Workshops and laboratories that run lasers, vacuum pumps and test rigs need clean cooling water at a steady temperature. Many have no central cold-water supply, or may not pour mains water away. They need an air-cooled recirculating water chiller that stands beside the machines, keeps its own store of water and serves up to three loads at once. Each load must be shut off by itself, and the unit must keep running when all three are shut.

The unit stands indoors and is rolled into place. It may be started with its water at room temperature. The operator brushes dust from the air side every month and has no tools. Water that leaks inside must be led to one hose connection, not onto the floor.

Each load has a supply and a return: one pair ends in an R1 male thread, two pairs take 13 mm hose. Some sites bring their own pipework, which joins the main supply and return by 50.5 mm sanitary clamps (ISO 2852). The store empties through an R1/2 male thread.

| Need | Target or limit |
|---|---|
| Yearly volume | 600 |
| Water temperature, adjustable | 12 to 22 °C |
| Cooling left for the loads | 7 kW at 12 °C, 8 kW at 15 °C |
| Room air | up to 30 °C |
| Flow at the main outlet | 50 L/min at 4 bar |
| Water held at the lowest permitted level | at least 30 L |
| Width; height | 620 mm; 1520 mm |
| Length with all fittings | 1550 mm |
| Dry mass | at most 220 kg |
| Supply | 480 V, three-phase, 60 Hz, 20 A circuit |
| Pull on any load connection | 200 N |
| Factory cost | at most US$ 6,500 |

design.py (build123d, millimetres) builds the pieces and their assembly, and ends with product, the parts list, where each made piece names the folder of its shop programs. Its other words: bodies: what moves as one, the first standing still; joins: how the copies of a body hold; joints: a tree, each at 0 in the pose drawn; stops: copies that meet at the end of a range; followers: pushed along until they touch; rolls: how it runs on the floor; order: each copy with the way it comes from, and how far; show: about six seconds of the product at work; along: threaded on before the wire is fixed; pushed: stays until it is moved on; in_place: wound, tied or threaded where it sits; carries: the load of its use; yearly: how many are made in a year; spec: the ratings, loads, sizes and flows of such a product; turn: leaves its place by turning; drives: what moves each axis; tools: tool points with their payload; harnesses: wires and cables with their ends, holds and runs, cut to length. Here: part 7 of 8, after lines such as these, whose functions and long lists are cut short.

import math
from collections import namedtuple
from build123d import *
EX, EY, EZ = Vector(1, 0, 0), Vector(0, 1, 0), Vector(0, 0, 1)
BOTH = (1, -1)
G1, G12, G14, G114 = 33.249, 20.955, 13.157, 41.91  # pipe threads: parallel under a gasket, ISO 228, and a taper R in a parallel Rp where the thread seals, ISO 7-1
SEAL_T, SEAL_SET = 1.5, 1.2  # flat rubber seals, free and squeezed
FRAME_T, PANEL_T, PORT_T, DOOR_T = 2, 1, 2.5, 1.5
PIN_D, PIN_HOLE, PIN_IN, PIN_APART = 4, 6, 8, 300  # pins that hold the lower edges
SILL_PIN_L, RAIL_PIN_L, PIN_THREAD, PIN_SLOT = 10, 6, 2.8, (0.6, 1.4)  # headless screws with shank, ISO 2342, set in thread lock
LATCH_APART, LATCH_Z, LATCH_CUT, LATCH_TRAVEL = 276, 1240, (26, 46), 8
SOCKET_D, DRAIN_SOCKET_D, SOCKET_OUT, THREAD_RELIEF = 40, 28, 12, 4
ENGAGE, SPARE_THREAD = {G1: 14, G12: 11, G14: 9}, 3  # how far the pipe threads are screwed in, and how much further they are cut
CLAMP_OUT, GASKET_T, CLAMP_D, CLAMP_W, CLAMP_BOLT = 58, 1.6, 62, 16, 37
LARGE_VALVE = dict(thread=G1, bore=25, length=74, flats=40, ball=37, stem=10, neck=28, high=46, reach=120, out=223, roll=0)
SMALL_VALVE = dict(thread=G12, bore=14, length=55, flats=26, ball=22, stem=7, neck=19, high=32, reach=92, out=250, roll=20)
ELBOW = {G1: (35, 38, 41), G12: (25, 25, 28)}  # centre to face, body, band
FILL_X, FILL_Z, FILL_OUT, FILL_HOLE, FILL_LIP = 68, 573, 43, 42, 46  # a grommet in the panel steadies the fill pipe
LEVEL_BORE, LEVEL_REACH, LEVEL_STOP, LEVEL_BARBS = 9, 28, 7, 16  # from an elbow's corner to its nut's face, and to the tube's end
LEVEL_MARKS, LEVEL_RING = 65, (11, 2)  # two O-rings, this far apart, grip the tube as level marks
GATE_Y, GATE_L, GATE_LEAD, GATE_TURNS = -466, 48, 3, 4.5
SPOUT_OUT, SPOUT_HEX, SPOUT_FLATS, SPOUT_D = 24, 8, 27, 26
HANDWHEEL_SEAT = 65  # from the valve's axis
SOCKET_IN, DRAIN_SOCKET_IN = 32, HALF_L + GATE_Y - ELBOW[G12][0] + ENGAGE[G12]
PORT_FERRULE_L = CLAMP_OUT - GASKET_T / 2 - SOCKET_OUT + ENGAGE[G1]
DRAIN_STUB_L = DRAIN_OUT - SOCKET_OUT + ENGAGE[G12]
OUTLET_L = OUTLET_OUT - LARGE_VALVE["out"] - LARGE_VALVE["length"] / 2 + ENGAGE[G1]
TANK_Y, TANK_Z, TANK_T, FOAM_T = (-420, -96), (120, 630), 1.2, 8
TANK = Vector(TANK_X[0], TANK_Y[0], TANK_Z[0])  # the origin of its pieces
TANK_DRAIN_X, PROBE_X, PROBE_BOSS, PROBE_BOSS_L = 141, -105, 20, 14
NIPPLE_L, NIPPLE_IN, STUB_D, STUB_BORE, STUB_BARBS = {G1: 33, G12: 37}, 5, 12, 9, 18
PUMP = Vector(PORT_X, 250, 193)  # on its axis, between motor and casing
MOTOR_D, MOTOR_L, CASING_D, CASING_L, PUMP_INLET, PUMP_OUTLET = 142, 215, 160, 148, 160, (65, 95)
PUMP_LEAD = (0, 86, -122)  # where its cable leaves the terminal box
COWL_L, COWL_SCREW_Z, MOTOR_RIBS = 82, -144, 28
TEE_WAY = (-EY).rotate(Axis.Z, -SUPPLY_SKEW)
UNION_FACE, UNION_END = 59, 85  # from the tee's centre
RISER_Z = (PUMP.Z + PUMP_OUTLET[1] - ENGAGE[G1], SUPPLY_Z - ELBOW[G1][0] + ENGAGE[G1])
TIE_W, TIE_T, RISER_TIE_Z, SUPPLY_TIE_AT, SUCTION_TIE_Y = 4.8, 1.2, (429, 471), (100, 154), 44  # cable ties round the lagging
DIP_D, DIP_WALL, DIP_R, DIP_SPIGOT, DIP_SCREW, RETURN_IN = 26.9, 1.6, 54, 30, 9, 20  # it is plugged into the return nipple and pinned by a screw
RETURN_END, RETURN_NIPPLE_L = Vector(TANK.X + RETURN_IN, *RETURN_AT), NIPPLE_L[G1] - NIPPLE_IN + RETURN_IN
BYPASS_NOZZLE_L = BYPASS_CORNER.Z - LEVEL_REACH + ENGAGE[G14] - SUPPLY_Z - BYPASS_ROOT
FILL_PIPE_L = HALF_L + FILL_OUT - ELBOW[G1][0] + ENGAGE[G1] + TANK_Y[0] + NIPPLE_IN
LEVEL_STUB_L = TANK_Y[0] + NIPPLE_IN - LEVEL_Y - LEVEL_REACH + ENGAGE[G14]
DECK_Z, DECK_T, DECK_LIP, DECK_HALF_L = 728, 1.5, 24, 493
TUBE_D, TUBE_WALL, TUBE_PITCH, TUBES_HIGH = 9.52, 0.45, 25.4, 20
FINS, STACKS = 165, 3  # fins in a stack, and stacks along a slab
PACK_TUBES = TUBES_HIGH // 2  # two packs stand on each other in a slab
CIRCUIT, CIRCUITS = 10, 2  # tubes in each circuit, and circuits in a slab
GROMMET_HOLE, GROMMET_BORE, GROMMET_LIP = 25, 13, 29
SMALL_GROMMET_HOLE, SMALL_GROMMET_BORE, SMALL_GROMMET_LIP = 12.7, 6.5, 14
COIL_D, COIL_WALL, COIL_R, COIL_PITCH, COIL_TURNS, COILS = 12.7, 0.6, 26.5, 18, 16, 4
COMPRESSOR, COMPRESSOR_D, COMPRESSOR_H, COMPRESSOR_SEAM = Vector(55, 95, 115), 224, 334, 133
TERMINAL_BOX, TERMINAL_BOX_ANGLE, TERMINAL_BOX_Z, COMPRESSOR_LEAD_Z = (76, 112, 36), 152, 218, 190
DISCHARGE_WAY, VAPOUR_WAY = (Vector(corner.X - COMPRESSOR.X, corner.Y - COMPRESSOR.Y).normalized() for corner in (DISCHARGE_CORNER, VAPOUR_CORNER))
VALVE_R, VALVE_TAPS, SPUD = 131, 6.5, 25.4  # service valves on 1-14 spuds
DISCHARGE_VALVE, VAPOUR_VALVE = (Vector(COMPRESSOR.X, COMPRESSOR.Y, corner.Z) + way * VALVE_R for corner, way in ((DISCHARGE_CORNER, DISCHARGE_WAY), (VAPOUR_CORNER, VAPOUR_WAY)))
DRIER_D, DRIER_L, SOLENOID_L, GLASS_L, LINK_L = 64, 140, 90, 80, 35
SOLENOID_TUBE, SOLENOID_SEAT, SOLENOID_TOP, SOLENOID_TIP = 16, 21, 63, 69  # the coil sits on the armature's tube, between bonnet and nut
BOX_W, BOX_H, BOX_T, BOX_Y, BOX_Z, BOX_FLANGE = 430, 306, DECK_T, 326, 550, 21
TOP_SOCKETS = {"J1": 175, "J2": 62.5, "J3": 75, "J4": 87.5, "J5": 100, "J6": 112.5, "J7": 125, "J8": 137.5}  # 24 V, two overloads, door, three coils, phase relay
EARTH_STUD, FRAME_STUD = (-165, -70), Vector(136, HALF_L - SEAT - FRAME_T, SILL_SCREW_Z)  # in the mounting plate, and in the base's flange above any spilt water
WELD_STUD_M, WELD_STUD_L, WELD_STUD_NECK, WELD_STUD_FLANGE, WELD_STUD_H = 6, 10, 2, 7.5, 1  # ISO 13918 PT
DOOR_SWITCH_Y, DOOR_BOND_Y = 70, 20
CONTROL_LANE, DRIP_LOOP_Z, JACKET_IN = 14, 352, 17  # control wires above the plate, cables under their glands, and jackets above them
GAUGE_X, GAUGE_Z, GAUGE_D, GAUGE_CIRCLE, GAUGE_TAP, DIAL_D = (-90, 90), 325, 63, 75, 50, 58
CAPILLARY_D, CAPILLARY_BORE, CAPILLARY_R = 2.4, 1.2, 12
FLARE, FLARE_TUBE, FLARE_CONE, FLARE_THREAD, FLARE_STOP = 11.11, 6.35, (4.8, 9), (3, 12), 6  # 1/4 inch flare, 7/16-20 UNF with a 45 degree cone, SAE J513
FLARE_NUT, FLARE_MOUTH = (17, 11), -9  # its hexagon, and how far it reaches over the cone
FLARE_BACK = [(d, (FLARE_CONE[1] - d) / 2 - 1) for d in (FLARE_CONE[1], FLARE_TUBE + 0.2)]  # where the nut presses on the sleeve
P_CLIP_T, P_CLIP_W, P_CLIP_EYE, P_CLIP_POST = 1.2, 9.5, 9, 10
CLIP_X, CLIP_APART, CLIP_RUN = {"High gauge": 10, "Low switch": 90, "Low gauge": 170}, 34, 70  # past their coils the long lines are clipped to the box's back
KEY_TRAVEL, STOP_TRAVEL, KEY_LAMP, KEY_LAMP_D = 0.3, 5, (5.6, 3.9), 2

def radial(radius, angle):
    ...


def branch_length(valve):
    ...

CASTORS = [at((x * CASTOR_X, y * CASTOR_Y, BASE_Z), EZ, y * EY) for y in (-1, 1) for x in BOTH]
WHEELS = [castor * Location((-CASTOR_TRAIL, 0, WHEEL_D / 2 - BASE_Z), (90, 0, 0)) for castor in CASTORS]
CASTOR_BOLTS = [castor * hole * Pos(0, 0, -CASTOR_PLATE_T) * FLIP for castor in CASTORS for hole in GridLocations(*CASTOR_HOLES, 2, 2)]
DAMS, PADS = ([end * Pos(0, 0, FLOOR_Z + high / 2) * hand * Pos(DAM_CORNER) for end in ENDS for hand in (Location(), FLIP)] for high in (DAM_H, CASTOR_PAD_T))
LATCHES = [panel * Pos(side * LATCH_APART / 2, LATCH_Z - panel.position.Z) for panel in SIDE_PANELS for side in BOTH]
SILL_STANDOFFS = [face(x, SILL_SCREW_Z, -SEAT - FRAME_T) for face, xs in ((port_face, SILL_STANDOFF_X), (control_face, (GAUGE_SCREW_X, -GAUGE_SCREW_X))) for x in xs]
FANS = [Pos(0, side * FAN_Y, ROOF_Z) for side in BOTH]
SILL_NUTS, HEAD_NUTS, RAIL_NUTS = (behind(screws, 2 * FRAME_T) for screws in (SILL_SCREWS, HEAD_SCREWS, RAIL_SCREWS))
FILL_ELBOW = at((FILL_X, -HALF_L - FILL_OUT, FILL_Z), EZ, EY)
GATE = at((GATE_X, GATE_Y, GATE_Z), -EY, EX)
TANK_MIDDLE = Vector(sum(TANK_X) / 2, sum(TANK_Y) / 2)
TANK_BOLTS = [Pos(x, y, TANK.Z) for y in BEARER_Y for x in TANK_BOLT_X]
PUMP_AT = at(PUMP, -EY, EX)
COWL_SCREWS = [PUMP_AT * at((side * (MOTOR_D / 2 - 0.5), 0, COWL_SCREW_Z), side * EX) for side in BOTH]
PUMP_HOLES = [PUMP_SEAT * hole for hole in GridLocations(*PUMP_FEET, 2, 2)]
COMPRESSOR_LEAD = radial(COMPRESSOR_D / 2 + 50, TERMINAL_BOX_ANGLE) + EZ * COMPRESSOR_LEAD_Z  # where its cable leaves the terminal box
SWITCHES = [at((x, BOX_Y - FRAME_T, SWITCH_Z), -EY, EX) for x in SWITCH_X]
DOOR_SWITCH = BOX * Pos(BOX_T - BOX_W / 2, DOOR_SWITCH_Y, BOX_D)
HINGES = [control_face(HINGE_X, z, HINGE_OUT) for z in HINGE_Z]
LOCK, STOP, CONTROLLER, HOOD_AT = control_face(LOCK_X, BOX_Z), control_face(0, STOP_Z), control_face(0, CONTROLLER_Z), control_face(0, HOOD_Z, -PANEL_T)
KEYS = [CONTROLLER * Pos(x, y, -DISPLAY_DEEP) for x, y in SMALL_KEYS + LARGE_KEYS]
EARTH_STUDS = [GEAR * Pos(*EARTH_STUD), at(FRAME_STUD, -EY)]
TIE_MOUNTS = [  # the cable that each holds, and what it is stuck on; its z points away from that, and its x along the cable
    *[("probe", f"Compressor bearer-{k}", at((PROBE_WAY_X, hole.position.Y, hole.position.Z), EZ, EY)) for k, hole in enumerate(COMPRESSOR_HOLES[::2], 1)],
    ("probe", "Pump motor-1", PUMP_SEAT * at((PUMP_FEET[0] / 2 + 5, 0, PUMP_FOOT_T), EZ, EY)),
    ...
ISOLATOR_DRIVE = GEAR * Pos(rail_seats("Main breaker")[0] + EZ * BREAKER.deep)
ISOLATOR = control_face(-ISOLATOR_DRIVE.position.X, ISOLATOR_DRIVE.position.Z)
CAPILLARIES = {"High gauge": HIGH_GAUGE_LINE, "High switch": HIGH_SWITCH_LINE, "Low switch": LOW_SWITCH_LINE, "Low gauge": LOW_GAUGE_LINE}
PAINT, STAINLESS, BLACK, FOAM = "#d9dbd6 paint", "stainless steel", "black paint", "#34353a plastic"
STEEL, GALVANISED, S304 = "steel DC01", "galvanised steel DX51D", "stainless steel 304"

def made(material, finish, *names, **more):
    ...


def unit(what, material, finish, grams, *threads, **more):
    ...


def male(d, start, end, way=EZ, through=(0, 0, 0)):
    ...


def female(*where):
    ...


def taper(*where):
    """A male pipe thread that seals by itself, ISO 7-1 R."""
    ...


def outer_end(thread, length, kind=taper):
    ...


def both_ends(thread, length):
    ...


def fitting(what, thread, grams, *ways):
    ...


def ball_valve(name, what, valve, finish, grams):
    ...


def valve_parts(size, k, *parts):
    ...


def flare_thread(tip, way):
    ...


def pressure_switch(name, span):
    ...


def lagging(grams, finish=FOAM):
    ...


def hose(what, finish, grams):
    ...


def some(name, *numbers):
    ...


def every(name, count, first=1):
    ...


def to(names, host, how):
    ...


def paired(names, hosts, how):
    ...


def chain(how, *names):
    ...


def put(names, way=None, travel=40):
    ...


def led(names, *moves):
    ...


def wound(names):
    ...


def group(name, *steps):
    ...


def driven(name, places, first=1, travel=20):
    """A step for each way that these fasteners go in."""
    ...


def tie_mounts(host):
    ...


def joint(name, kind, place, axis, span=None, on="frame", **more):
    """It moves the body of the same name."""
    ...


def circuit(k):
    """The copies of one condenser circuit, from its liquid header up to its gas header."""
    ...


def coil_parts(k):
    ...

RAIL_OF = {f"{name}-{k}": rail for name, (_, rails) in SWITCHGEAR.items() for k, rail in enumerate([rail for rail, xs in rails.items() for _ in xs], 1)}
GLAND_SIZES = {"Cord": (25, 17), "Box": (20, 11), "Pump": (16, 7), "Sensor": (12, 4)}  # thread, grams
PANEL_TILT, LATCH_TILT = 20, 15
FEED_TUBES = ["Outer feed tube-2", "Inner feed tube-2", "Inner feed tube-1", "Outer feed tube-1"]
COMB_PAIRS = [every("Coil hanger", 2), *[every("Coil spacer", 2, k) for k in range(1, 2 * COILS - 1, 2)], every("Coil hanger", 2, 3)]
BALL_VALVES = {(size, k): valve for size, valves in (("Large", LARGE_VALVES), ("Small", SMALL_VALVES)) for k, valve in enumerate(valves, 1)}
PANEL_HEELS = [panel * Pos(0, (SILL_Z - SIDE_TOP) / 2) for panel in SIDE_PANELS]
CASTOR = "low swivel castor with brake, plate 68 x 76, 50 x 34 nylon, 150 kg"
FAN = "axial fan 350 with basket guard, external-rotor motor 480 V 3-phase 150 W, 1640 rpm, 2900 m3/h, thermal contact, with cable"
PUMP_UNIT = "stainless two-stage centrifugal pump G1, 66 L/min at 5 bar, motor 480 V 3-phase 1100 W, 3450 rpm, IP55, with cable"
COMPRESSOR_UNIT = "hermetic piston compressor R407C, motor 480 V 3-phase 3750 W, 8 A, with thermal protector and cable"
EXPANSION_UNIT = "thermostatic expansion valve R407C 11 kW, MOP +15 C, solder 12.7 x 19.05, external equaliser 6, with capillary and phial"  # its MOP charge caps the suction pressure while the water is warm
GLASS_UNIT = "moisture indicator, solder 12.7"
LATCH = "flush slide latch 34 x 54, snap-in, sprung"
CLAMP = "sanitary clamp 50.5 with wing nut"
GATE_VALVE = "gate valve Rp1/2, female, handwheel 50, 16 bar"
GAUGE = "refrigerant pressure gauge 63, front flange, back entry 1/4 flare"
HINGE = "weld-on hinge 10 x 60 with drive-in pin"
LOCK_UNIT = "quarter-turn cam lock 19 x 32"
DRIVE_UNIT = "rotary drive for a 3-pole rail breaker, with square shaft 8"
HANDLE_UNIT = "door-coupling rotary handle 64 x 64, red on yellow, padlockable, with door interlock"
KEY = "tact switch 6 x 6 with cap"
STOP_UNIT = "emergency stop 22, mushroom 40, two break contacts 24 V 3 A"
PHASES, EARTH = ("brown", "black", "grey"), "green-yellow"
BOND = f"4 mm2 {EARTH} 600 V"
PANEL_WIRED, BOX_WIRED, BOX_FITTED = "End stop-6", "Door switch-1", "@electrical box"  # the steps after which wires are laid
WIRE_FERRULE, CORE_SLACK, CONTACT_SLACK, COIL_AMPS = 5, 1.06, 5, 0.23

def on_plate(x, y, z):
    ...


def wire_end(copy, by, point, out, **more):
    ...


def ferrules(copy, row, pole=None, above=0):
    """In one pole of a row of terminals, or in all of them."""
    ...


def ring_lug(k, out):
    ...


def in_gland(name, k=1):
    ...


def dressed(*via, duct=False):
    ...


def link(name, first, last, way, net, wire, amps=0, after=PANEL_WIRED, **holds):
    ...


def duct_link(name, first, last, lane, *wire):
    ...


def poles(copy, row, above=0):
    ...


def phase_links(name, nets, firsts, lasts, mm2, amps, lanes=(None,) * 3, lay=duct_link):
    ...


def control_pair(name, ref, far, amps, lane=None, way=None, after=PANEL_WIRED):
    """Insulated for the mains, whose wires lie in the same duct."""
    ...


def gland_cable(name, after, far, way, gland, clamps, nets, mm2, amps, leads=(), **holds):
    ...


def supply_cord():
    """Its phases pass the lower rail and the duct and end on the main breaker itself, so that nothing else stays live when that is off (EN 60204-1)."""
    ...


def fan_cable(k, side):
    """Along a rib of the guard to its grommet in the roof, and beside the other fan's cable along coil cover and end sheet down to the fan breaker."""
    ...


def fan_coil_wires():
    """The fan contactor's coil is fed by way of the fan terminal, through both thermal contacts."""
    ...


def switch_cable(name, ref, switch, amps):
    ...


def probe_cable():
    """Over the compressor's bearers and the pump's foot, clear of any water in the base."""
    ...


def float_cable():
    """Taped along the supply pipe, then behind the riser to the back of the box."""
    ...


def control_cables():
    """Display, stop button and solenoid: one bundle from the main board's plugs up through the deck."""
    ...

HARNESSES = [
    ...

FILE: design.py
    *phase_links("Supply link", "Q", poles("Phase relay-1", "foot"), poles("Power supply-1", "foot"), 0.75, 0.2, [(4, 28), (-4, 37.5)]),
    supply_cord(),
    gland_cable("Compressor cable", BOX_FITTED, wire_end("Compressor terminal box-1", "lead", COMPRESSOR + COMPRESSOR_LEAD, radial(1, TERMINAL_BOX_ANGLE)),
                [470, (-138, 198, 305), (-110, 290, 290), (-30, 340, 280), (48, 372, 285)], ("Box gland", 2), [*poles("Compressor overload-1", "foot"), ferrules("Earth terminal-2", "foot")], "COMPRESSOR", 2.5, 8),
    gland_cable("Pump cable", BOX_FITTED, wire_end("Pump motor-1", "lead", (PUMP_AT * Pos(PUMP_LEAD)).position, EY),
                [350, (PUMP.X, 435, 280), (-70, 435, 285), (-5, 372, 310)], ("Pump gland", 1), [*poles("Pump overload-1", "foot"), ferrules("Earth terminal-3", "foot")], "PUMP", 1.5, 2.1),
    *[fan_cable(k, side) for k, side in enumerate(BOTH, 1)],
    # Earth
    duct_link("Supply earth", ferrules("Earth terminal-3", "top"), ferrules("Power supply-1", "foot", 2), (-8, 27), "PE", f"0.75 mm2 {EARTH} 600 V"),
    link("Plate bond", ferrules("Earth terminal-5", "top"), wire_end("Earth stud-1", "ring M6", EARTH_STUDS[0].position, EZ, row=EY), dressed("a", on_plate(-130, -26, 24), on_plate(EARTH_STUD[0], -26, 4), "b"), "PE", BOND),
    link("Box bond", ferrules("Earth terminal-5", "foot"), ring_lug(1, -EX), dressed("a", on_plate(-130, -112, 24), on_plate(-140, -125, 58), on_plate(-150, -148, 58), "b"), "PE", BOND, after=BOX_WIRED),
    link("Frame bond", ferrules("Earth terminal-4", "foot"), wire_end("Earth stud-2", "ring M6", EARTH_STUDS[1].position, EZ, row=-EY), ["a", 68, "gland", 305, "b"], "PE", BOND, after=BOX_FITTED, gland=in_gland("Sensor gland", 5)),
    link("Door bond", ring_lug(2, -EZ), ring_lug(3, -EZ), ["a", 220, "b"], "PE", f"4 mm2 {EARTH} flex", after="@door"),
    # Control
    control_pair("24 V pair", "J1", ferrules("Power supply-1", "control"), 1.8), control_pair("Phase pair", "J8", ferrules("Phase relay-1", "control"), 0.01),
    control_pair("Pump trip pair", "J2", ferrules("Pump overload-1", "control"), COIL_AMPS, -10), control_pair("Compressor trip pair", "J3", ferrules("Compressor overload-1", "control"), COIL_AMPS, -5),
    *[control_pair(f"Coil pair {k}", f"J{4 + k}", ferrules(f"Contactor-{k}", "control"), COIL_AMPS, 5 * k - 5) for k in (1, 2)], fan_coil_wires(),
    control_pair("Door switch pair", "J4", wire_end("Door switch-1", "spade 4.8", (DOOR_SWITCH * Pos(9, -12, -30)).position, -EZ, row=EY, pitch=10), 1.3, after=BOX_WIRED,
                 way=dressed("a", *[on_plate(x, -2.5, CONTROL_LANE - 4.5) for x in (TOP_SOCKETS["J4"], -204.5)], (DOOR_SWITCH * Pos(9, -DOOR_SWITCH_Y, -30)).position, "b", duct=True)),
    switch_cable("High", "J12", SWITCHES[0], COIL_AMPS), switch_cable("Low", "J9", SWITCHES[1], 0.01), probe_cable(), float_cable(), control_cables(),
]

product = {
    "name": "Air-cooled recirculating water chiller, 60 L",
    "yearly": 600,
    "pieces": {
        **made(STEEL, PAINT, "Roof", "Right post", "Left post", "Centre post", "End rail", "Fan collar", "Pan dam", "Valve rest", "Tank bearer", "Pump seat", "Compressor bearer",
               "Side panel", "Upper panel", "Tank panel", "Gauge panel", "Control panel", "Door", "Box wrapper", "Box bottom", "Box top", "Box rim"),
        **made("mild steel S235", PAINT, "Base", "Castor pad", "Port panel"),
        **made("mild steel S235", PAINT, "Housing drain", threads=[female(G12, SPOUT_OUT, 0)]),
        **made(STEEL, "#1467a8 paint", "Fascia"),
        **made(GALVANISED, "zinc steel", "Deck", "Coil cover", "End sheet", "Mounting plate", "Controller hood", "Lock keeper", "Switch bracket"),
        **made(S304, STAINLESS, "Near tank wall", "Far tank wall", "Tank floor", "Tank foot", "Tank lid", "Coil spacer", "Suction strainer", "Bypass stub", "Supply pipe", "Dip pipe", "Union tail",
               "Port flange", "Drain flange", "Manifold ferrule", "Manifold reducer", "Manifold tube", "Manifold cap", "Strap", "Coil hanger", "Hanger lug", "Strainer stirrup"),
        **made(S304, STAINLESS, "Port socket", threads=[female(G1, SOCKET_OUT, SOCKET_OUT - ENGAGE[G1] - 1), taper(G1, -SOCKET_IN, ENGAGE[G1] + 2 - SOCKET_IN)]),
        **made(S304, STAINLESS, "Outlet socket", threads=[female(G1, SOCKET_OUT, SOCKET_OUT - ENGAGE[G1] - 1)]),
        **made(S304, STAINLESS, "Drain socket", threads=[female(G12, SOCKET_OUT, SOCKET_OUT - ENGAGE[G12] - 1), taper(G12, -DRAIN_SOCKET_IN, ENGAGE[G12] + 2 - DRAIN_SOCKET_IN)]),
        **made(S304, STAINLESS, "Port ferrule", threads=[outer_end(G1, PORT_FERRULE_L)]),
        **made(S304, STAINLESS, "Drain stub", threads=both_ends(G12, DRAIN_STUB_L)),
        **made(S304, STAINLESS, "Large branch", threads=[outer_end(G1, branch_length(LARGE_VALVE))]),
        **made(S304, STAINLESS, "Small branch", threads=[outer_end(G12, branch_length(SMALL_VALVE))]),
        **made(S304, STAINLESS, "Load nipple", threads=both_ends(G1, OUTLET_L)),
        **made(S304, STAINLESS, "Tank nipple", threads=both_ends(G1, NIPPLE_L[G1])[:1]),
        **made(S304, STAINLESS, "Return nipple", threads=both_ends(G1, RETURN_NIPPLE_L)[:1]),
        **made(S304, STAINLESS, "Small nipple", threads=both_ends(G12, NIPPLE_L[G12])[:1]),
        **made(S304, STAINLESS, "Valve nipple", threads=both_ends(G12, NIPPLE_L[G12])),
        **made(S304, STAINLESS, "Fill pipe", threads=[outer_end(G1, FILL_PIPE_L)]),
        **made(S304, STAINLESS, "Level stub", threads=[outer_end(G14, LEVEL_STUB_L, male)]),
        **made(S304, STAINLESS, "Bypass nozzle", threads=[outer_end(G14, BYPASS_NOZZLE_L, male)]),
        **made(S304, STAINLESS, "Riser", threads=both_ends(G1, RISER_Z[1] - RISER_Z[0])),
        **made(S304, STAINLESS, "Probe boss", threads=[female(G14, PROBE_BOSS_L, 0)]),
        **made("PVC", "white plastic", "Funnel tube", "Funnel cap"),
        **made("PVC", "white plastic", "Funnel foot", threads=[taper(G1, -ENGAGE[G1], 1)]),
        **made("foam", FOAM, "Near foam", "Far foam", "Front foam", "Back foam", "Floor foam", "Floor foam strip", "Lid foam", "Coil foam strip", "Door seal"),
        **made("aluminium 3003-H14", "aluminium", "Fin pack"),
        **made("copper", "copper", "Hairpin", set=True),
        **made("copper", "copper", "Return bend", "Gas stub", "Liquid stub", "Gas header", "Liquid header", "Gas branch", "Liquid branch", "Gas link", "Liquid line", "Liquid link", "Discharge line",
               "Lower evaporator coil", "Upper evaporator coil", "Feed header", "Inner feed tube", "Outer feed tube", "Vapour header", "Feed line", "Vapour lead", "Vapour line", "Equaliser line",
               "High switch capillary", "High gauge capillary", "Low switch capillary", "Low gauge capillary"),
        **made("FR4", "green", "Main board", "Display board"),
        **made("acrylic", "clear", "Display window"),

        # Castor bolts, frame screws and pins go in with thread lock, which is no piece here
        **{name: {"bought": size} for name, size in {
            "Frame screw": "ISO7045 M5x8", "Panel screw": "ISO7045 M5x10", "Port panel screw": "ISO4762 M4x10", "Box screw": "ISO7045 M4x6", "Board screw": "ISO7045 M3x6",
            "Sheet screw": "TAPPING 4.2x9.5", "Gauge screw": "TAPPING 2.9x6.5", "Castor bolt": "ISO4017 M6x12", "Fan bolt": "ISO4017 M6x16", "Foot bolt": "ISO4017 M8x20", "Mount bolt": "ISO4017 M8x40",
            "Small clinch nut": "CLINCH M4", "Clinch nut": "CLINCH M5", "Fan nut": "CLINCH M6", "Hood nut": "ISO4032 M4", "Earth nut": "ISO4032 M6", "Cowl screw": "ISO7045 M4x6", "Switch cover screw": "ISO7045 M3x6", "Earth stud": "STUD M6x16",
            "Rail standoff": "STANDOFF M5x16", "Post standoff": "STANDOFF M5x18", "Sill standoff": "STANDOFF M5x20", "Plate standoff": "STANDOFF M4x10", "Board standoff": "STANDOFF M3x10",
            "Fascia standoff": "STANDOFF M3x14", "Clip standoff": "STANDOFF M4x10", "Isolator screw": "TAPPING 4.2x9.5"}.items()},
        "Hood stud": {"bought": "STUD M4x8", "finish": PAINT},
        **{name: {"bought": size, "material": S304, "finish": STAINLESS}
           for name, size in (("Stainless screw", "ISO7045 M5x8"), ("Strap screw", "ISO7045 M5x12"), ("Strap nut", "ISO4032 M5"), ("Handwheel nut", "ISO4032 M5"),
                              ("Hanger bolt", "ISO4017 M5x10"), ("Hanger washer", "ISO7089 M5"))},
        "Port panel shim": unit("shim washer DIN 988 4 x 8 x 1", S304, STAINLESS, 0.3),
        "Fan washer": unit("thick washer DIN 7349 M6", "steel", "blackened steel", 4.6),
        "Mount washer": unit("large washer ISO 7093 M8", "steel", "zinc steel", 6.2),
        "Toothed washer": unit("toothed lock washer DIN 6798 A M6", "steel", "zinc steel", 0.4), "Lock washer": unit("toothed lock washer DIN 6798 A M8", "steel", "zinc steel", 0.8),
        **{name: unit(f"slotted headless screw with shank ISO 2342 M{PIN_D} x {length}", "steel", "zinc steel", length / 10, male(PIN_D, PIN_THREAD, 0))
           for name, length in (("Panel pin", SILL_PIN_L), ("Rail pin", RAIL_PIN_L))},
        "Weld nut": unit("hexagon weld nut DIN 929 M8", "steel", PAINT, 6, female(8, 0, 6.5)),

        "Castor plate": unit(CASTOR, "steel", "blackened steel", 170), "Castor fork": unit(CASTOR, "steel", "blackened steel", 300), "Castor wheel": unit(CASTOR, "PA6", "#35322f plastic", 75),
        "Latch housing": unit(LATCH, "ABS", "#dfe1dc plastic", 12), "Latch slide": unit(LATCH, "ABS", "#b9bcb7 plastic", 6),
        "Hot label": unit("hot-surface warning label 80 x 18, self-adhesive", "PVC", "yellow plastic", 1),
        "Fan guard": unit(FAN, "steel", BLACK, 1100), "Fan stator": unit(FAN, "aluminium", "#262a38 paint", 1900), "Fan rotor": unit(FAN, "steel", BLACK, 1500),

        **ball_valve("Large", "ball valve Rp1, female, low lever, DN 25, 30 bar", LARGE_VALVE, "nickel", 420),
        **ball_valve("Small", "ball valve Rp1/2, female, low lever, DN 15, 30 bar", SMALL_VALVE, "nickel", 140),
        "Clamp lower jaw": unit(CLAMP, S304, STAINLESS, 130, male(8, 38, 8, EY, (-CLAMP_BOLT, 0, 0))), "Clamp upper jaw": unit(CLAMP, S304, STAINLESS, 110),
        "Clamp wing nut": unit(CLAMP, S304, STAINLESS, 40, female(8, 0, 30)),
        "Clamp gasket": unit("sanitary clamp gasket 50.5, EPDM", "rubber EPDM", "black rubber", 3),
        "Manifold elbow": unit("butt-weld elbow 90 degrees 42.4 x 2, R 38", S304, STAINLESS, 120),
        "Thread tape": unit("PTFE thread tape", "PTFE", "white plastic", 1),
        "Load tail": unit("hose tail R1/2, hose 13 mm, brass", "brass", "brass", 60, taper(G12, -ENGAGE[G12], 0)),
        "Housing tail": unit("hose tail R1/2, hose 19 mm, brass", "brass", "brass", 60, taper(G12, -ENGAGE[G12], 0)),
        "Small tail": unit("hose tail R1/2, hose 13 mm, stainless", S304, STAINLESS, 56, taper(G12, -ENGAGE[G12], 0)),
        "Large tail": unit("hose tail R1, hose 25 mm, stainless", S304, STAINLESS, 135, taper(G1, -ENGAGE[G1], 0)),
        "Fill elbow": fitting("pipe elbow Rp1, female", G1, 170, EX, EZ), "Large elbow": fitting("pipe elbow Rp1, female", G1, 170, EX, EZ),
        "Small elbow": fitting("pipe elbow Rp1/2, female", G12, 85, EX, EZ), "Tee": fitting("pipe tee Rp1, female", G1, 260, EX, EZ, -EZ),
        "Priming plug": unit("square-head plug R1", S304, STAINLESS, 90, taper(G1, -ENGAGE[G1], 3)),
        "Union body": unit("flat-face union R1", S304, STAINLESS, 190, taper(G1, ELBOW[G1][0] - ENGAGE[G1], ELBOW[G1][0]), male(G114, UNION_FACE, UNION_FACE - 14)),
        "Union nut": unit("union nut G1 1/4", S304, STAINLESS, 105, female(G114, UNION_FACE - 12, UNION_FACE + 2)),
        "Union gasket": unit("flat gasket 38 x 27 x 2.3, EPDM", "rubber EPDM", "black rubber", 1.5),
        **{name: unit(f"hose elbow with swivel nut G1/4, hose {bore} mm", "brass", "nickel", grams, female(G14, LEVEL_REACH, LEVEL_REACH - ENGAGE[G14] - 1, EX))
           for name, bore, grams in (("Level elbow", LEVEL_BORE, 30), ("Bypass elbow", STUB_D, 36))},
        "Level tube": unit("clear silicone hose 9 x 12", "silicone rubber", "clear", 12), "Level clip": unit("worm-drive hose clip 8-16, band 9 x 0.7, black", S304, BLACK, 4),
        "Level ring": {"bought": f"ORING {LEVEL_RING[0]}x{LEVEL_RING[1]}", "material": "rubber EPDM", "finish": "black rubber"},
        "Drain valve body": unit(GATE_VALVE, "brass", "brass", 190, *[female(G12, GATE_L / 2, GATE_L / 2 - ENGAGE[G12] - 1, side * EX) for side in BOTH], {**female(8, 52, 22), "pitch": GATE_LEAD}),
        "Drain valve spindle": unit(GATE_VALVE, "brass", "brass", 50, male(5, HANDWHEEL_SEAT + 12, HANDWHEEL_SEAT + 5.5), {**male(8, 8, 52), "pitch": GATE_LEAD}),
        "Handwheel": unit(GATE_VALVE, "aluminium", "#a8162a paint", 25),
        **{f"{name} seal": unit(f"flat gasket {size} x {SEAL_T}, EPDM", "rubber EPDM", "black rubber", 0.3) for name, size in (("Float", "18 x 10"), ("Probe", "18 x 13.2"), ("Swivel", "12 x 8"))},

        "Pump motor": unit(PUMP_UNIT, "aluminium", "#1b1c22 paint", 6800, *[female(4, MOTOR_D / 2 - 0.5, MOTOR_D / 2 - 9, side * EX, (0, 0, COWL_SCREW_Z)) for side in BOTH]),
        "Pump rotor": unit(PUMP_UNIT, S304, STAINLESS, 2300), "Pump band": unit(PUMP_UNIT, S304, STAINLESS, 200),
        "Pump casing": unit(PUMP_UNIT, S304, STAINLESS, 2200, female(G1, PUMP_INLET, PUMP_INLET - ENGAGE[G1]), female(G1, PUMP_OUTLET[1], PUMP_OUTLET[1] - ENGAGE[G1] - 1, EY, (0, 0, PUMP_OUTLET[0]))),
        "Temperature probe": unit("NTC temperature probe 10k, G1/4, stem 6 x 23, with cable", S304, STAINLESS, 35, male(G14, -11, 0)),
        "Float switch": unit("side-entry float switch M10, bent stem, 24 V 0.5 A, with cable", S304, STAINLESS, 80, male(10, 16, 1)),
        "Float switch nut": unit("thin nut M10, stainless", S304, STAINLESS, 6, female(10, 0, 5)),
        "Suction hose": hose("reinforced water hose 25 x 33", "black rubber", 90), "Return hose": hose("reinforced water hose 25 x 33", "black rubber", 210),
        "Overflow hose": hose("spiral water hose 13 x 19", "#b4b8ba plastic", 140), "Drain hose": hose("spiral water hose 13 x 19", "#b4b8ba plastic", 35),
        "Bypass hose": hose("braided water hose 12 x 18, 10 bar", "black rubber", 14),
        **{name: unit(f"worm-drive hose clip {size}, band 9 x 0.7", S304, STAINLESS, grams) for name, size, grams in (("Large hose clip", "25-40", 8), ("Small hose clip", "12-22", 5), ("Bypass clip", "12-22", 5))},
        "Riser sleeve": unit("foam pipe sleeve 34 x 9", "foam", FOAM, 14), "Return sleeve": unit("foam pipe sleeve 34 x 9", "foam", FOAM, 35),

        **{name: unit(f"cable tie {TIE_W} x 250, black", "PA6", "black plastic", 1.3, flexible=True) for name in ("Sleeve tie", "Suction tie")},
        "Lid edging": lagging(8), "Pump lagging": lagging(65, "#66666b plastic"), "Tee lagging": lagging(16), "Supply lagging": lagging(50), "Suction lagging": lagging(20), "Elbow lagging": lagging(7),
        "Feed lagging": lagging(6), "Vapour lagging": lagging(30), "Header lagging": lagging(1), "Bypass lagging": lagging(6),
        "Discharge lagging": unit("slit EPDM foam pipe sleeve 13 x 10, to 150 C", "foam", FOAM, 39), **{f"{side} valve lagging": unit("EPDM foam valve cover in two halves, self-adhesive, to 150 C", "foam", FOAM, grams) for side, grams in (("Left", 5.5), ("Right", 4.5))},

        "Compressor shell": unit(COMPRESSOR_UNIT, "steel", "#1233a6 paint", 21800, *[male(SPUD, -7, -18, way, valve - COMPRESSOR) for valve, way in ((DISCHARGE_VALVE, DISCHARGE_WAY), (VAPOUR_VALVE, VAPOUR_WAY))]),
        "Compressor crank": unit(COMPRESSOR_UNIT, "steel", "steel", 5000), "Compressor terminal box": unit(COMPRESSOR_UNIT, "PA6 V0", "black plastic", 160),
        "Oil glass": unit(COMPRESSOR_UNIT, "brass", "brass", 35), "Oil window": unit(COMPRESSOR_UNIT, "glass", "clear", 3),
        "Compressor mount": unit("compressor mounting grommet 36 x 28", "rubber NR", "black rubber", 20), "Mount sleeve": unit("spacer sleeve 11 x 8.5 x 28", "steel", "zinc steel", 8),
        "Discharge valve": unit("compressor service valve 1-14, solder 12.7, two gauge taps", "brass", "brass", 230, female(SPUD, -17, -7)),
        "Suction valve": unit("compressor service valve 1-14, solder 19.05, two gauge taps", "brass", "brass", 220, female(SPUD, -17, -7)),
        "Copper cap": unit("copper solder cap 22.22", "copper", "copper", 9), "Coil reducer": unit("copper solder reducer 12.7 x 6", "copper", "copper", 5),
        "Coil coupling": unit("copper solder coupling 12.7", "copper", "copper", 7),
        "Distributor": unit("refrigerant distributor with nozzle, solder 22.22, four outlets 6", "brass", "brass", 120),
        "Equaliser tee": unit("copper solder reducing tee 19.05 x 6", "copper", "copper", 36),
        "Copper tee": unit("copper solder tee 12.7", "copper", "copper", 22), "Copper elbow": unit("copper solder elbow 12.7", "copper", "copper", 18),
        "Filter drier": unit("liquid line filter drier 64 x 140, copper solder ends 12.7", "steel", BLACK, 480), "Drier saddle": unit("pipe saddle clamp 64", "steel", "zinc steel", 30),
        "Solenoid valve": unit("refrigerant solenoid valve body, normally closed, solder 12.7", "brass", "brass", 270, male(SOLENOID_TUBE, SOLENOID_TIP, SOLENOID_TOP - 2, EY, (0, 0, SOLENOID_L / 2))),
        "Solenoid coil": unit("solenoid valve coil 24 V DC 15 W, with plug", "PA6", "black plastic", 180), "Solenoid nut": unit("thin nut M16 x 1.5", "brass", "brass", 8, female(SOLENOID_TUBE, 0, 5)),
        "Sight glass": unit(GLASS_UNIT, "brass", "brass", 135), "Sight window": unit(GLASS_UNIT, "glass", "clear", 4),
        "Expansion valve": unit(EXPANSION_UNIT, "brass", "brass", 270), "Expansion head": unit(EXPANSION_UNIT, S304, STAINLESS, 45), "Phial capillary": unit(EXPANSION_UNIT, "copper", "copper", 15, flexible=True),
        "Sensing phial": unit(EXPANSION_UNIT, "copper", "copper", 25), "Phial strap": unit("copper strap 8 x 0.4", "copper", "copper", 3, flexible=True),
        **{name: unit(f"rubber grommet, hole {hole}, sheet {t}", "rubber EPDM", "black rubber", grams) for name, hole, t, grams in (
            ("Grommet", GROMMET_HOLE, DECK_T, 3), ("Hood grommet", GROMMET_HOLE, PANEL_T, 3), ("Small grommet", SMALL_GROMMET_HOLE, DECK_T, 0.8), ("Roof grommet", SMALL_GROMMET_HOLE, FRAME_T, 0.8),
            ("Fill grommet", FILL_HOLE, PANEL_T, 5))},
        "Slot edging": unit(f"rubber edging channel for sheet {TANK_T}", "rubber EPDM", "black rubber", 2),
        "Box grommet": unit(f"membrane grommet, hole {GROMMET_HOLE}, sheet {BOX_T}", "rubber EPDM", "black rubber", 4),
        **pressure_switch("High", "8 to 32 bar, hand reset"), **pressure_switch("Low", "0 to 7.5 bar"),
        "Capillary clip": unit(f"nylon P-clip {CAPILLARY_D}, band {P_CLIP_W} x {P_CLIP_T}", "PA6", "black plastic", 0.4, flexible=True),
        "Flare nut": unit("flare nut 1/4 SAE", "brass", "brass", 18, female(FLARE, FLARE_MOUTH, FLARE_BACK[0][1])),
        "Flare sleeve": unit(f"copper flare sleeve 1/4 SAE, solder {CAPILLARY_D}", "copper", "copper", 4),
        "Gauge case": unit(GAUGE, "brass", STAINLESS, 160, flare_thread(EZ * -GAUGE_TAP, -EZ)), "Gauge dial": unit(GAUGE, "aluminium", "white paint", 10), "Gauge window": unit(GAUGE, "PC", "clear", 5),

        "Upper DIN rail": unit("DIN rail 35 x 7.5 x 414", "steel", "zinc steel", 140), "Lower DIN rail": unit("DIN rail 35 x 7.5 x 190", "steel", "zinc steel", 65),
        "Wiring duct": unit("slotted wiring duct 30 x 60", "PVC", "grey plastic", 75), "Duct lid": unit("slotted wiring duct 30 x 60", "PVC", "grey plastic", 30),
        **{name: unit(what, "PA6 V0", finish, grams) for name, what, finish, grams in (
            ("Main breaker", "circuit breaker and isolator 3-pole D16 480 V", "white plastic", 340), ("Fan breaker", "circuit breaker 3-pole D2 480 V", "white plastic", 340),
            ("Control breaker", "circuit breaker 3-pole C2 480 V", "white plastic", 340), ("Contactor", "contactor 3-pole 25 A 480 V, coil 24 V DC", "dark grey plastic", 500),
            ("Phase relay", "phase sequence and voltage relay 480 V", "grey plastic", 120), ("Power supply", "rail power supply 480 V to 24 V 2.5 A 60 W", "grey plastic", 400),
            ("Compressor overload", "thermal overload relay 7 to 10 A, rail base", "dark grey plastic", 220),
            ("Earth terminal", "earth terminal, bonded to its rail, 4 mm2", "green plastic", 20), ("End stop", "end bracket for a 35 rail", "grey plastic", 8),
            ("Pump overload", "thermal overload relay 1.6 to 2.5 A, rail base", "dark grey plastic", 220), ("Fan terminal", "three-tier feed-through terminal, 2.5 mm2, 500 V", "grey plastic", 25))},
        "Isolator drive": unit(DRIVE_UNIT, "PA6 V0", "grey plastic", 70), "Isolator shaft": unit(DRIVE_UNIT, "steel", "zinc steel", 60),
        "Isolator plate": unit(HANDLE_UNIT, "PA6", "yellow plastic", 32), "Isolator handle": unit(HANDLE_UNIT, "PA6", "red plastic", 25),
        **{f"{name} gland": unit(f"cable gland M{thread} x 1.5, nylon", "PA6", "black plastic", grams, male(thread, -9, 0)) for name, (thread, grams) in GLAND_SIZES.items()},
        **{f"{name} gland nut": unit(f"gland locknut M{thread} x 1.5", "PA6", "black plastic", grams / 5, female(thread, 0, 5)) for name, (thread, grams) in GLAND_SIZES.items()},
        "Tie mount": unit("self-adhesive cable tie mount 12.5 x 12.5", "PA6", "white plastic", 0.4),
        "Bonding stud": unit("weld stud M6 x 10, ISO 13918 PT, steel 4.8, copper plated", "mild steel S235", "copper plated steel", 1.93, male(WELD_STUD_M, WELD_STUD_NECK, WELD_STUD_L)),
        "Door switch": unit("door interlock switch, plunger, 24 V 3 A", "PA6", "black plastic", 30, *[female(4, 0, 8, EX, (0, 0, z)) for z in (-20, -40)]),
        "Hinge post half": unit(HINGE, "steel", PAINT, 21), "Hinge pin": unit(HINGE, "steel", "zinc steel", 10), "Hinge door half": unit(HINGE, "steel", PAINT, 21),
        "Lock body": unit(LOCK_UNIT, "zinc", "chrome", 42, male(19, -20, 0)), "Lock nut": unit("lock's ring nut M19 x 1", "steel", "zinc steel", 7, female(19, 0, 4)), "Lock tongue": unit(LOCK_UNIT, "steel", "chrome", 40),
        "Display": unit("graphic LCD module 12864, 128 x 64 dots, 93 x 70, 5 V", "FR4", "#7fa8e6 plastic", 75), "Light pipe": unit("press-in light pipe for a 4 hole, 14 long", "PC", "clear", 0.2),
        "Key switch": unit(KEY, "PA6", "black plastic", 1), "Menu key": unit(KEY, "ABS", "#d5d8dc plastic", 1), "Run key": unit(KEY, "ABS", "#d5d8dc plastic", 1),
        "Stop body": unit(STOP_UNIT, "PA6", "yellow plastic", 15, male(22, -22, 0)), "Stop button": unit(STOP_UNIT, "PA6", "red plastic", 15), "Stop contacts": unit(STOP_UNIT, "PA6", "black plastic", 35, female(22, -1, -23)),
    },

    "bodies": {
        "frame": [],
        **{f"fan {k}": [f"Fan rotor-{k}"] for k in (1, 2)}, "pump": ["Pump rotor-1"], "compressor": ["Compressor crank-1"],
        **{f"{size.lower()} valve {k}": valve_parts(size, k, "lever", "grip") for size, k in BALL_VALVES},
        "drain valve": ["Drain valve spindle-1", "Handwheel-1", "Handwheel nut-1"], "funnel cap": ["Funnel cap-1"],
        **{f"side panel {k}": [f"Side panel-{k}", *every("Latch housing", 2, 2 * k - 1)] for k in range(1, 5)}, **{f"latch {k}": [f"Latch slide-{k}"] for k in range(1, 9)},
        "door": ["Door-1", "Door seal-1", *every("Hinge door half", 2), "Lock body-1", "Lock nut-1", "Bonding stud-3", "Toothed washer-4", "Earth nut-4", "Isolator plate-1", *every("Isolator screw", 4)],
        "lock": ["Lock tongue-1"], "stop": ["Stop button-1"], "isolator": ["Isolator handle-1"], "isolator shaft": ["Isolator shaft-1"],
        **{f"key {k}": [key] for k, key in enumerate(every("Menu key", 4) + every("Run key", 2), 1)},
        **{f"swivel {k}": [f"Castor fork-{k}"] for k in range(1, 5)}, **{f"wheel {k}": [f"Castor wheel-{k}"] for k in range(1, 5)},
    },

    "joins": [
        *to([*every("Castor pad", 4), *every("Pan dam", 4), "Valve rest-1", "Housing drain-1", *every("Tank bearer", 2), "Pump seat-1", *every("Compressor bearer", 2)], "Base-1", "weld"), *to(every("Fan collar", 2), "Roof-1", "weld"),
        *paired(every("Weld nut", 12), some("Tank bearer", 1, 1, 2, 2) + ["Pump seat-1"] * 4 + some("Compressor bearer", 1, 1, 2, 2), "weld"),
        *to(every("Hinge post half", 2), "Right post-2", "weld"), *to(every("Hinge door half", 2), "Door-1", "weld"), *to(["Box top-1", "Box bottom-1"], "Box wrapper-1", "weld"),
        *to(every("Box rim", 2), "Box wrapper-1", "weld"), *chain("weld", "Box top-1", *every("Box rim", 2), "Box bottom-1"), ["Door seal-1", "Door-1", "glue"],
        *to([*every("Sill standoff", 4), "Earth stud-2"], "Base-1", "press"), *to(every("Rail standoff", 2), "End rail-1", "press"),
        *paired(every("Post standoff", 6), [f"{hand} post-{k}" for k in (1, 2, 2) for hand in ("Right", "Left")], "press"), *to(every("Fan nut", 8), "Roof-1", "press"),
        *paired(every("Clinch nut", 44), ["Deck-1"] * 8 + ["Coil cover-1"] * 4 + ["Coil cover-2"] * 4 + ["Box wrapper-1"] * 4 + ["Base-1"] * 12 + ["Roof-1"] * 12, "press"),
        *paired(every("Clinch nut", 4, 45), [f"{hand} post-{k}" for k in (1, 2) for hand in ("Right", "Left")], "press"),
        *paired(every("Small clinch nut", 16), ["Base-1"] * 2 + ["End rail-1"] * 2 + ["Mounting plate-1"] * 6 + ["Lock keeper-1"] * 2 + ["Box wrapper-1"] * 4, "press"),
        *to(every("Plate standoff", 4) + every("Clip standoff", 6), "Box wrapper-1", "press"), *to([*every("Board standoff", 5), "Earth stud-1"], "Mounting plate-1", "press"),
        *to(every("Fascia standoff", 4) + every("Hood stud", 4), "Control panel-1", "press"),
        *paired(every("Latch housing", 8), some("Side panel", 1, 1, 2, 2, 3, 3, 4, 4), "snap"), *to(every("Hot label", 4), "Deck-1", "glue"),
        # TIG welds of tank, ports and manifolds
        *to(["Near tank wall-1", "Far tank wall-1", *every("Tank foot", 2)], "Tank floor-1", "weld"), *to(["Probe boss-1", *every("Hanger lug", 2, 3)], "Far tank wall-1", "weld"),
        *to(["Far tank wall-1", "Tank nipple-1", "Return nipple-1", *every("Small nipple", 2), "Fill pipe-1", *every("Level stub", 2), "Bypass stub-1", "Strainer stirrup-1", *every("Hanger lug", 2)], "Near tank wall-1", "weld"),
        *paired(every("Port flange", 2), ["Outlet socket-1", "Port socket-1"], "weld"), ["Drain flange-1", "Drain socket-1", "weld"], *to(["Union tail-1", "Bypass nozzle-1", "Outlet socket-1"], "Supply pipe-1", "weld"),
        *[join for k in (1, 2) for join in chain("weld", *[f"Manifold {part}-{k}" for part in ("ferrule", "elbow", "reducer", "tube", "cap")])],
        *paired([*every("Large branch", 2), *every("Small branch", 4), *every("Strap", 2)], some("Manifold tube", 1, 2, 1, 1, 2, 2, 1, 2), "weld"),
        # Hoses, funnel and insulation
        *paired(["Suction hose-1"] * 2 + ["Return hose-1"] * 2, some("Large tail", 1, 4, 2, 3), "clamp"), *paired(every("Large hose clip", 4), ["Suction hose-1"] * 2 + ["Return hose-1"] * 2, "clamp"),
        *to(["Small tail-1", *every("Small hose clip", 2)], "Overflow hose-1", "clamp"), *to(every("Small tail", 2, 2) + every("Small hose clip", 2, 3), "Drain hose-1", "clamp"),
        *to(["Bypass stub-1", "Bypass elbow-1", *every("Bypass clip", 2)], "Bypass hose-1", "clamp"),
        *to(every("Level elbow", 2) + every("Level clip", 2), "Level tube-1", "clamp"), ["Funnel tube-1", "Funnel foot-1", "glue"],
        *to(every("Level ring", 2), "Level tube-1", "press"),  # they are stretched over the tube and can be rolled along it
        *to(["Near foam-1", "Front foam-1"], "Near tank wall-1", "glue"), *to(["Far foam-1", "Back foam-1"], "Far tank wall-1", "glue"), *to(["Floor foam-1", "Floor foam strip-1"], "Tank floor-1", "glue"),
        *to(["Lid foam-1", "Lid edging-1"], "Tank lid-1", "glue"), ["Tank lid-1", "Near tank wall-1", "rests"], ["Tank lid-1", "Far tank wall-1", "rests"], ["Suction strainer-1", "Tank floor-1", "rests"],
        *[[wrap, pipe, "glue"] for wrap, pipe in {
            "Pump lagging-1": "Pump casing-1", "Riser sleeve-1": "Riser-1", "Tee lagging-1": "Tee-1", "Supply lagging-1": "Supply pipe-1", "Suction lagging-1": "Large elbow-1", "Elbow lagging-1": "Large elbow-2",
            "Elbow lagging-2": "Large elbow-3", "Return sleeve-1": "Return hose-1", "Feed lagging-1": "Feed line-1", "Vapour lagging-1": "Vapour line-1",
            "Header lagging-1": "Feed header-1", "Header lagging-2": "Vapour header-1", "Bypass lagging-1": "Bypass hose-1",
            "Discharge lagging-1": "Discharge line-1", "Left valve lagging-1": "Discharge valve-1", "Right valve lagging-1": "Discharge valve-1"}.items()],
        *paired([*every("Sleeve tie", 4), "Suction tie-1"], ["Riser sleeve-1"] * 2 + ["Supply lagging-1"] * 2 + ["Suction lagging-1"], "tie"),
        *paired(every("Thread tape", 2), every("Load nipple", 2), "tie"),  # it clings in the thread; all pipe threads without a gasket have it, and it is drawn only where it lies bare
        *[[f"Hairpin-{k + 1}", f"Fin pack-{2 * k // PACK_TUBES * STACKS + j + 1}", "crimp"] for k in range(TUBES_HIGH) for j in range(STACKS)],
        *[[f"Hairpin-{k + 1}", f"End sheet-{2 * (k // PACK_TUBES) + end}", "crimp"] for k in range(TUBES_HIGH) for end in (1, 2)],
        # The refrigerant joints are brazed by torch: copper to copper with phosphor-copper, to brass and stainless with silver
        *[join for k in range(2 * CIRCUITS) for join in chain("solder", *circuit(k))],
        *paired(every("Copper cap", 8), [f"{kind} header-{k}" for k in (1, 2) for kind in ("Gas", "Gas", "Liquid", "Liquid")], "solder"),
        *chain("solder", "Gas header-1", "Gas branch-1", "Copper tee-1", "Gas branch-2", "Gas header-2"),
        *chain("solder", "Liquid header-1", "Liquid branch-1", "Copper tee-2", "Liquid branch-2", "Liquid header-2"),
        *chain("solder", "Discharge valve-1", "Discharge line-1", "Copper elbow-1", "Gas link-1", "Copper tee-1"),
        *chain("solder", "Copper tee-2", "Liquid line-1", "Filter drier-1", "Liquid link-1", "Solenoid valve-1", "Liquid link-2", "Sight glass-1", "Liquid link-3", "Expansion valve-1", "Feed line-1", "Feed header-1", "Distributor-1"),
        *[join for k, tube in enumerate(FEED_TUBES, 1) for join in chain("solder", "Distributor-1", tube, f"Coil reducer-{k}", *coil_parts(k), "Vapour header-1")],
        *[join for k in range(COILS) for half in coil_parts(k + 1)[::2] for join in to(COMB_PAIRS[k] + COMB_PAIRS[k + 1], half, "solder")],
        *chain("solder", "Copper cap-9", "Vapour header-1", "Vapour lead-1", "Equaliser tee-1", "Vapour line-1", "Suction valve-1"), *chain("solder", "Equaliser tee-1", "Equaliser line-1", "Expansion valve-1"),
        *[join for k, (name, valve) in enumerate(zip(CAPILLARIES, ["Discharge"] * 2 + ["Suction"] * 2), 1) for join in chain("solder", f"{valve} valve-1", f"{name} capillary-1", f"Flare sleeve-{k}")],
        *paired(every("Capillary clip", 6), [f"{name} capillary-1" for name in CLIP_X for _ in BOTH], "clamp"),
        *to(every("Phial strap", 2), "Sensing phial-1", "tie"), *to(every("Phial strap", 2), "Vapour lead-1", "tie"),
        *paired(every("Coil foam strip", 4), ["Deck-1", "Deck-1", "Coil cover-1", "Coil cover-2"], "glue"),
        # Switchgear and controller
        *[[device, f"{rail.capitalize()} DIN rail-1", "snap"] for device, rail in RAIL_OF.items()], ["Isolator drive-1", "Main breaker-1", "snap"],
        *[[f"Tie mount-{k}", host, "glue"] for k, (_, host, _) in enumerate(TIE_MOUNTS, 1)], *paired(every("Bonding stud", 3), ["Box bottom-1", "Box wrapper-1", "Door-1"], "weld"),
        *to(["Display-1", *every("Key switch", 6)], "Display board-1", "solder"), ["Display window-1", "Fascia-1", "glue"], *to(every("Light pipe", 2), "Fascia-1", "press"),
    ],

    "joints": [
        *[joint(f"fan {k}", "hinge", fan, EZ) for k, fan in enumerate(FANS, 1)], joint("pump", "hinge", PUMP_AT, EY), joint("compressor", "hinge", Pos(COMPRESSOR), EZ),
        *[joint(f"{size.lower()} valve {k}", "hinge", valve, valve.y_axis.direction, [0, 90], holds_by=valve_parts(size, k, "body", "lever")) for (size, k), valve in BALL_VALVES.items()],
        joint("drain valve", "screw", GATE, -EY, [0, 360 * GATE_TURNS], pitch=GATE_LEAD),
        joint("funnel cap", "slide", FILL_ELBOW, EZ, [0, 60], loose=True),
        # A side panel has no hinge: it rocks outward on two pins and is lifted off them
        *[joint(f"side panel {k}", "hinge", heel, EZ.cross(heel.z_axis.direction), [0, PANEL_TILT], lifts_off=True, holds_by="hand", after={f"latch {j}": LATCH_TRAVEL for j in (2 * k - 1, 2 * k)})
          for k, heel in enumerate(PANEL_HEELS, 1)],
        *[joint(f"latch {k}", "slide", latch, -EZ, [0, LATCH_TRAVEL], f"side panel {(k + 1) // 2}", holds_by=[f"Latch housing-{k}", f"Latch slide-{k}"]) for k, latch in enumerate(LATCHES, 1)],
        joint("door", "hinge", HINGES[0], EZ, [0, 180], holds_by="hand", after={"lock": 90, "isolator": 90}),
        joint("isolator", "hinge", ISOLATOR, EY, [0, 90], "door", holds_by=["Isolator plate-1", "Isolator handle-1"]), joint("isolator shaft", "hinge", ISOLATOR_DRIVE, EY),
        joint("lock", "hinge", LOCK, EY, [0, 90], "door", holds_by=["Lock body-1", "Lock tongue-1"]),
        joint("stop", "slide", STOP, -EY, [0, STOP_TRAVEL], holds_by=["Stop body-1", "Stop button-1"]),
        *[joint(f"key {k}", "slide", key, -EY, [0, KEY_TRAVEL]) for k, key in enumerate(KEYS, 1)],
        *[joint(f"swivel {k}", "hinge", castor, EZ) for k, castor in enumerate(CASTORS, 1)], *[joint(f"wheel {k}", "hinge", wheel, EX, on=f"swivel {k}") for k, wheel in enumerate(WHEELS, 1)],
    ],
    "followers": [{"joint": "isolator shaft", "between": ["Isolator shaft-1", "Isolator handle-1"], "pushed": True}],
    "stops": [{"joint": f"side panel {k}", "at": PANEL_TILT, "between": [f"Side panel-{k}", f"Panel pin-{2 * k}"]} for k in range(1, 5)]
             + [{"joint": f"{size.lower()} valve {k}", "at": angle, "between": valve_parts(size, k, "lever", "body")} for size, k in BALL_VALVES for angle in (0, 90)],

    # Torques from power and speed; all four are direct drives
    "drives": [
        *[{"joint": f"fan {k}", "by": [f"Fan stator-{k}", f"Fan rotor-{k}"], "rated": 0.7, "peak": 1.4, "speed": 6 * 1640, "brake": False} for k in (1, 2)],
        {"joint": "pump", "by": ["Pump motor-1", "Pump rotor-1"], "rated": 3, "peak": 7, "speed": 6 * 3450, "brake": False},
        {"joint": "compressor", "by": ["Compressor shell-1", "Compressor crank-1"], "rated": 9, "peak": 22, "speed": 6 * 3500, "brake": False},
    ],
    "tools": [{"on": "Tank floor-1", "at": TANK_MIDDLE + EZ * (TANK.Z + TANK_T), "payload_kg": 60}],
    "carries": [{"on": ["Tank floor-1"], "newtons": 590}],
    "rolls": {"along": EY, "wheels": [[f"wheel {k}", f"Castor wheel-{k}"] for k in range(1, 5)]},

    # Supply: 480 V, three phases and earth, 11 A, by the cord (4 x 2.5), whose open end the user wires in, to the main breaker, which the handle on the door works;
    #   jumpers lead on over the contactors to the control breaker.
    #   Compressor, 8 A: contactor 1, its overload relay, cable 4 x 2.5. Pump, 2.1 A: contactor 2, its overload relay, cable 4 x 1.5.
    #   Fans, 2 x 0.35 A: contactor 3, fan breaker, two cables 6 x 0.5. Phase relay and power supply, 0.2 A: control breaker.
    #   Earth: the terminals on the rails bond plate, box, door, base, power supply and the four motors.
    # Control: 24 V DC, 1.8 A, from the power supply to J1 of the main board, which has a 2.5 A fuse.
    #   Outputs: contactor coils, 0.23 A each, J5 to J7; solenoid, 0.63 A, J16.
    #   Stop button (J15) and door switch (J4) break all four; the high pressure switch (J12) and the overload relays (J3, J2) break their own contactor's coil.
    #   The fans' thermal contacts lie in series with the coil of contactor 3.
    #   The low pressure switch opens at 3.6 bar, where the refrigerant boils at 0 C, and so guards the coils against frost.
    #   Inputs: phase relay J8, low pressure switch J9, probe J10, float switch J11; J13 is free for the user's remote start.
    #   Display board: 5 V, 0.15 A and RS-485, by a screened cable from J14.
    "harnesses": HARNESSES,

    # Each weldment is coated or passivated after its last weld, and the circuit is evacuated and charged at the end; these are no steps here
    "order": [
        # Base
        put("Base-1"), *[led(f"{name}-{k}", Vector(place.position.X, place.position.Y) / -8, EZ * 80) for name, places in (("Castor pad", PADS), ("Pan dam", DAMS)) for k, place in enumerate(places, 1)],
        put("Valve rest-1", EZ, 80), put("Housing drain-1", -EY),
        *[step for name, nuts in (("Tank bearer-1", (1, 2)), ("Tank bearer-2", (3, 4)), ("Pump seat-1", (5, 6, 7, 8)), ("Compressor bearer-1", (9, 10)), ("Compressor bearer-2", (11, 12)))
          for step in (group(name.lower(), put(name), put(some("Weld nut", *nuts), -EZ)), put(f"@{name.lower()}", EZ, 80))],
        put(every("Panel pin", 8), EZ), put("Earth stud-2", EY), *driven("Sill standoff", SILL_STANDOFFS, travel=30), *driven("Clinch nut", SILL_NUTS, 21), led(every("Small clinch nut", 2), EZ * -10, EY * 30, EZ * 80),
        *[step for host in every("Compressor bearer", 2) for step in tie_mounts(host)],
        *[put([f"Castor {part}-{k}" for part in ("plate", "fork", "wheel")], -EZ) for k in range(1, 5)],
        *[led([f"Castor bolt-{k + 1}" for k, bolt in enumerate(CASTOR_BOLTS) if side * (bolt.position - CASTORS[k // 4].position).X > 0], EZ * -20, side * 20 * EX) for side in BOTH],
        # Tank and evaporator; the tank is welded and passivated before any copper goes in
        *[group(f"coil {k}", put(coil_parts(k)[0]), *[led(name, EX * -12, EZ * 30) for name in coil_parts(k)[1:]]) for k in range(1, COILS + 1)],
        group("evaporator", put("@coil 1"), put(COMB_PAIRS[0], -EY), put(COMB_PAIRS[1], EY), *[put(names, EY) for k in range(2, COILS + 1) for names in (f"@coil {k}", COMB_PAIRS[k])],
              put("Vapour header-1", EZ), put("Copper cap-9", -EY, 15), put(every("Coil reducer", COILS), EZ), *[put(tube, EZ, 12) for tube in sorted(FEED_TUBES)], put("Distributor-1", EZ), put("Feed header-1", EZ),
              put(["Feed line-1", "Vapour lead-1"], EY), put("Equaliser tee-1", -EX), put("Vapour line-1", -EX), put("Equaliser line-1", EZ)),
        group("level gauge", put("Level tube-1"), *[put(f"Level {part}-{k}", -side * EZ, 90) for k, side in enumerate(BOTH, 1) for part in ("ring", "clip", "elbow")], put(every("Swivel seal", 2), EY)),
        group("drain valve", put("Small elbow-3"), put("Valve nipple-1", -EX), put(["Drain valve body-1", "Drain valve spindle-1"], -EX), put("Small tail-3", -EX)),
        group("tank", put("Tank floor-1"), put(every("Tank foot", 2), -EZ), put("Near tank wall-1", EZ), put(["Tank nipple-1", "Return nipple-1", "Small nipple-1", "Bypass stub-1"], -EX),
              put(["Small nipple-2", "Fill pipe-1", *every("Level stub", 2)], -EY), put("Strainer stirrup-1", EX), put(every("Hanger lug", 2), EY), put("Far tank wall-1", EY, 340), put("Probe boss-1", EY),
              put(every("Hanger lug", 2, 3), EZ, 170), put(every("Slot edging", 2), EZ, 70), put("@evaporator", EZ, 540), put(every("Hanger washer", 4), EZ, 170), put(every("Hanger bolt", 4), EZ, 170),
              *[led(name, EX * 20, EZ * 220) for name in ("Float seal-1", "Float switch-1")], put("Float switch nut-1", -EX),
              led("Dip pipe-1", EX * (DIP_SPIGOT + 2), EZ * 270), put("Stainless screw-13", EZ), led("Suction strainer-1", EZ * 310, EX * 15, EZ * 220),
              put(["Floor foam-1", "Floor foam strip-1"], -EZ), put("Front foam-1", -EY, 140), led("Back foam-1", EY * 14, EZ * -560),
              put("Near foam-1", -EX, 90), put("Far foam-1", EX), put("Probe seal-1", EY), put("Temperature probe-1", EY, 50), put([*every("Large elbow", 2), "Small elbow-1"], -EX), put("Large tail-1", EY),
              put(["Large tail-2", "Small tail-1"], -EZ), put("@drain valve", -EY), put("@level gauge", -EY)),
        put("@tank", EZ, 100), put(every("Lock washer", 4), EZ), *driven("Foot bolt", TANK_BOLTS, travel=40),
        group("lid", put("Tank lid-1"), put("Lid foam-1", EZ), wound("Lid edging-1")), put("@lid", EZ),
        # Pump and water lines
        group("suction hose", put("Suction hose-1"), put("Large hose clip-1", -EY), put("Large hose clip-2", EY)), put("@suction hose", EY, 50),
        group("pump", put(["Pump motor-1", "Pump casing-1", "Pump rotor-1", "Pump band-1"]), *driven("Cowl screw", COWL_SCREWS), led("Tie mount-3", EZ * 2, EX * 40), wound("Pump lagging-1"), put("Large tail-4", -EY), put("Riser-1", EZ), put("Riser sleeve-1", EZ, 230), put("Tee-1", EZ),
              put("Priming plug-1", EZ), put("Union body-1", TEE_WAY)),
        led("@pump", EY * 29, EZ * 300), *[led(f"{name}-{k}", EZ * 26, EY * (PUMP.Y + MOTOR_L + 15 - hole.position.Y), EZ * 200) for k, hole in enumerate(PUMP_HOLES, 5) for name in ("Lock washer", "Foot bolt")],
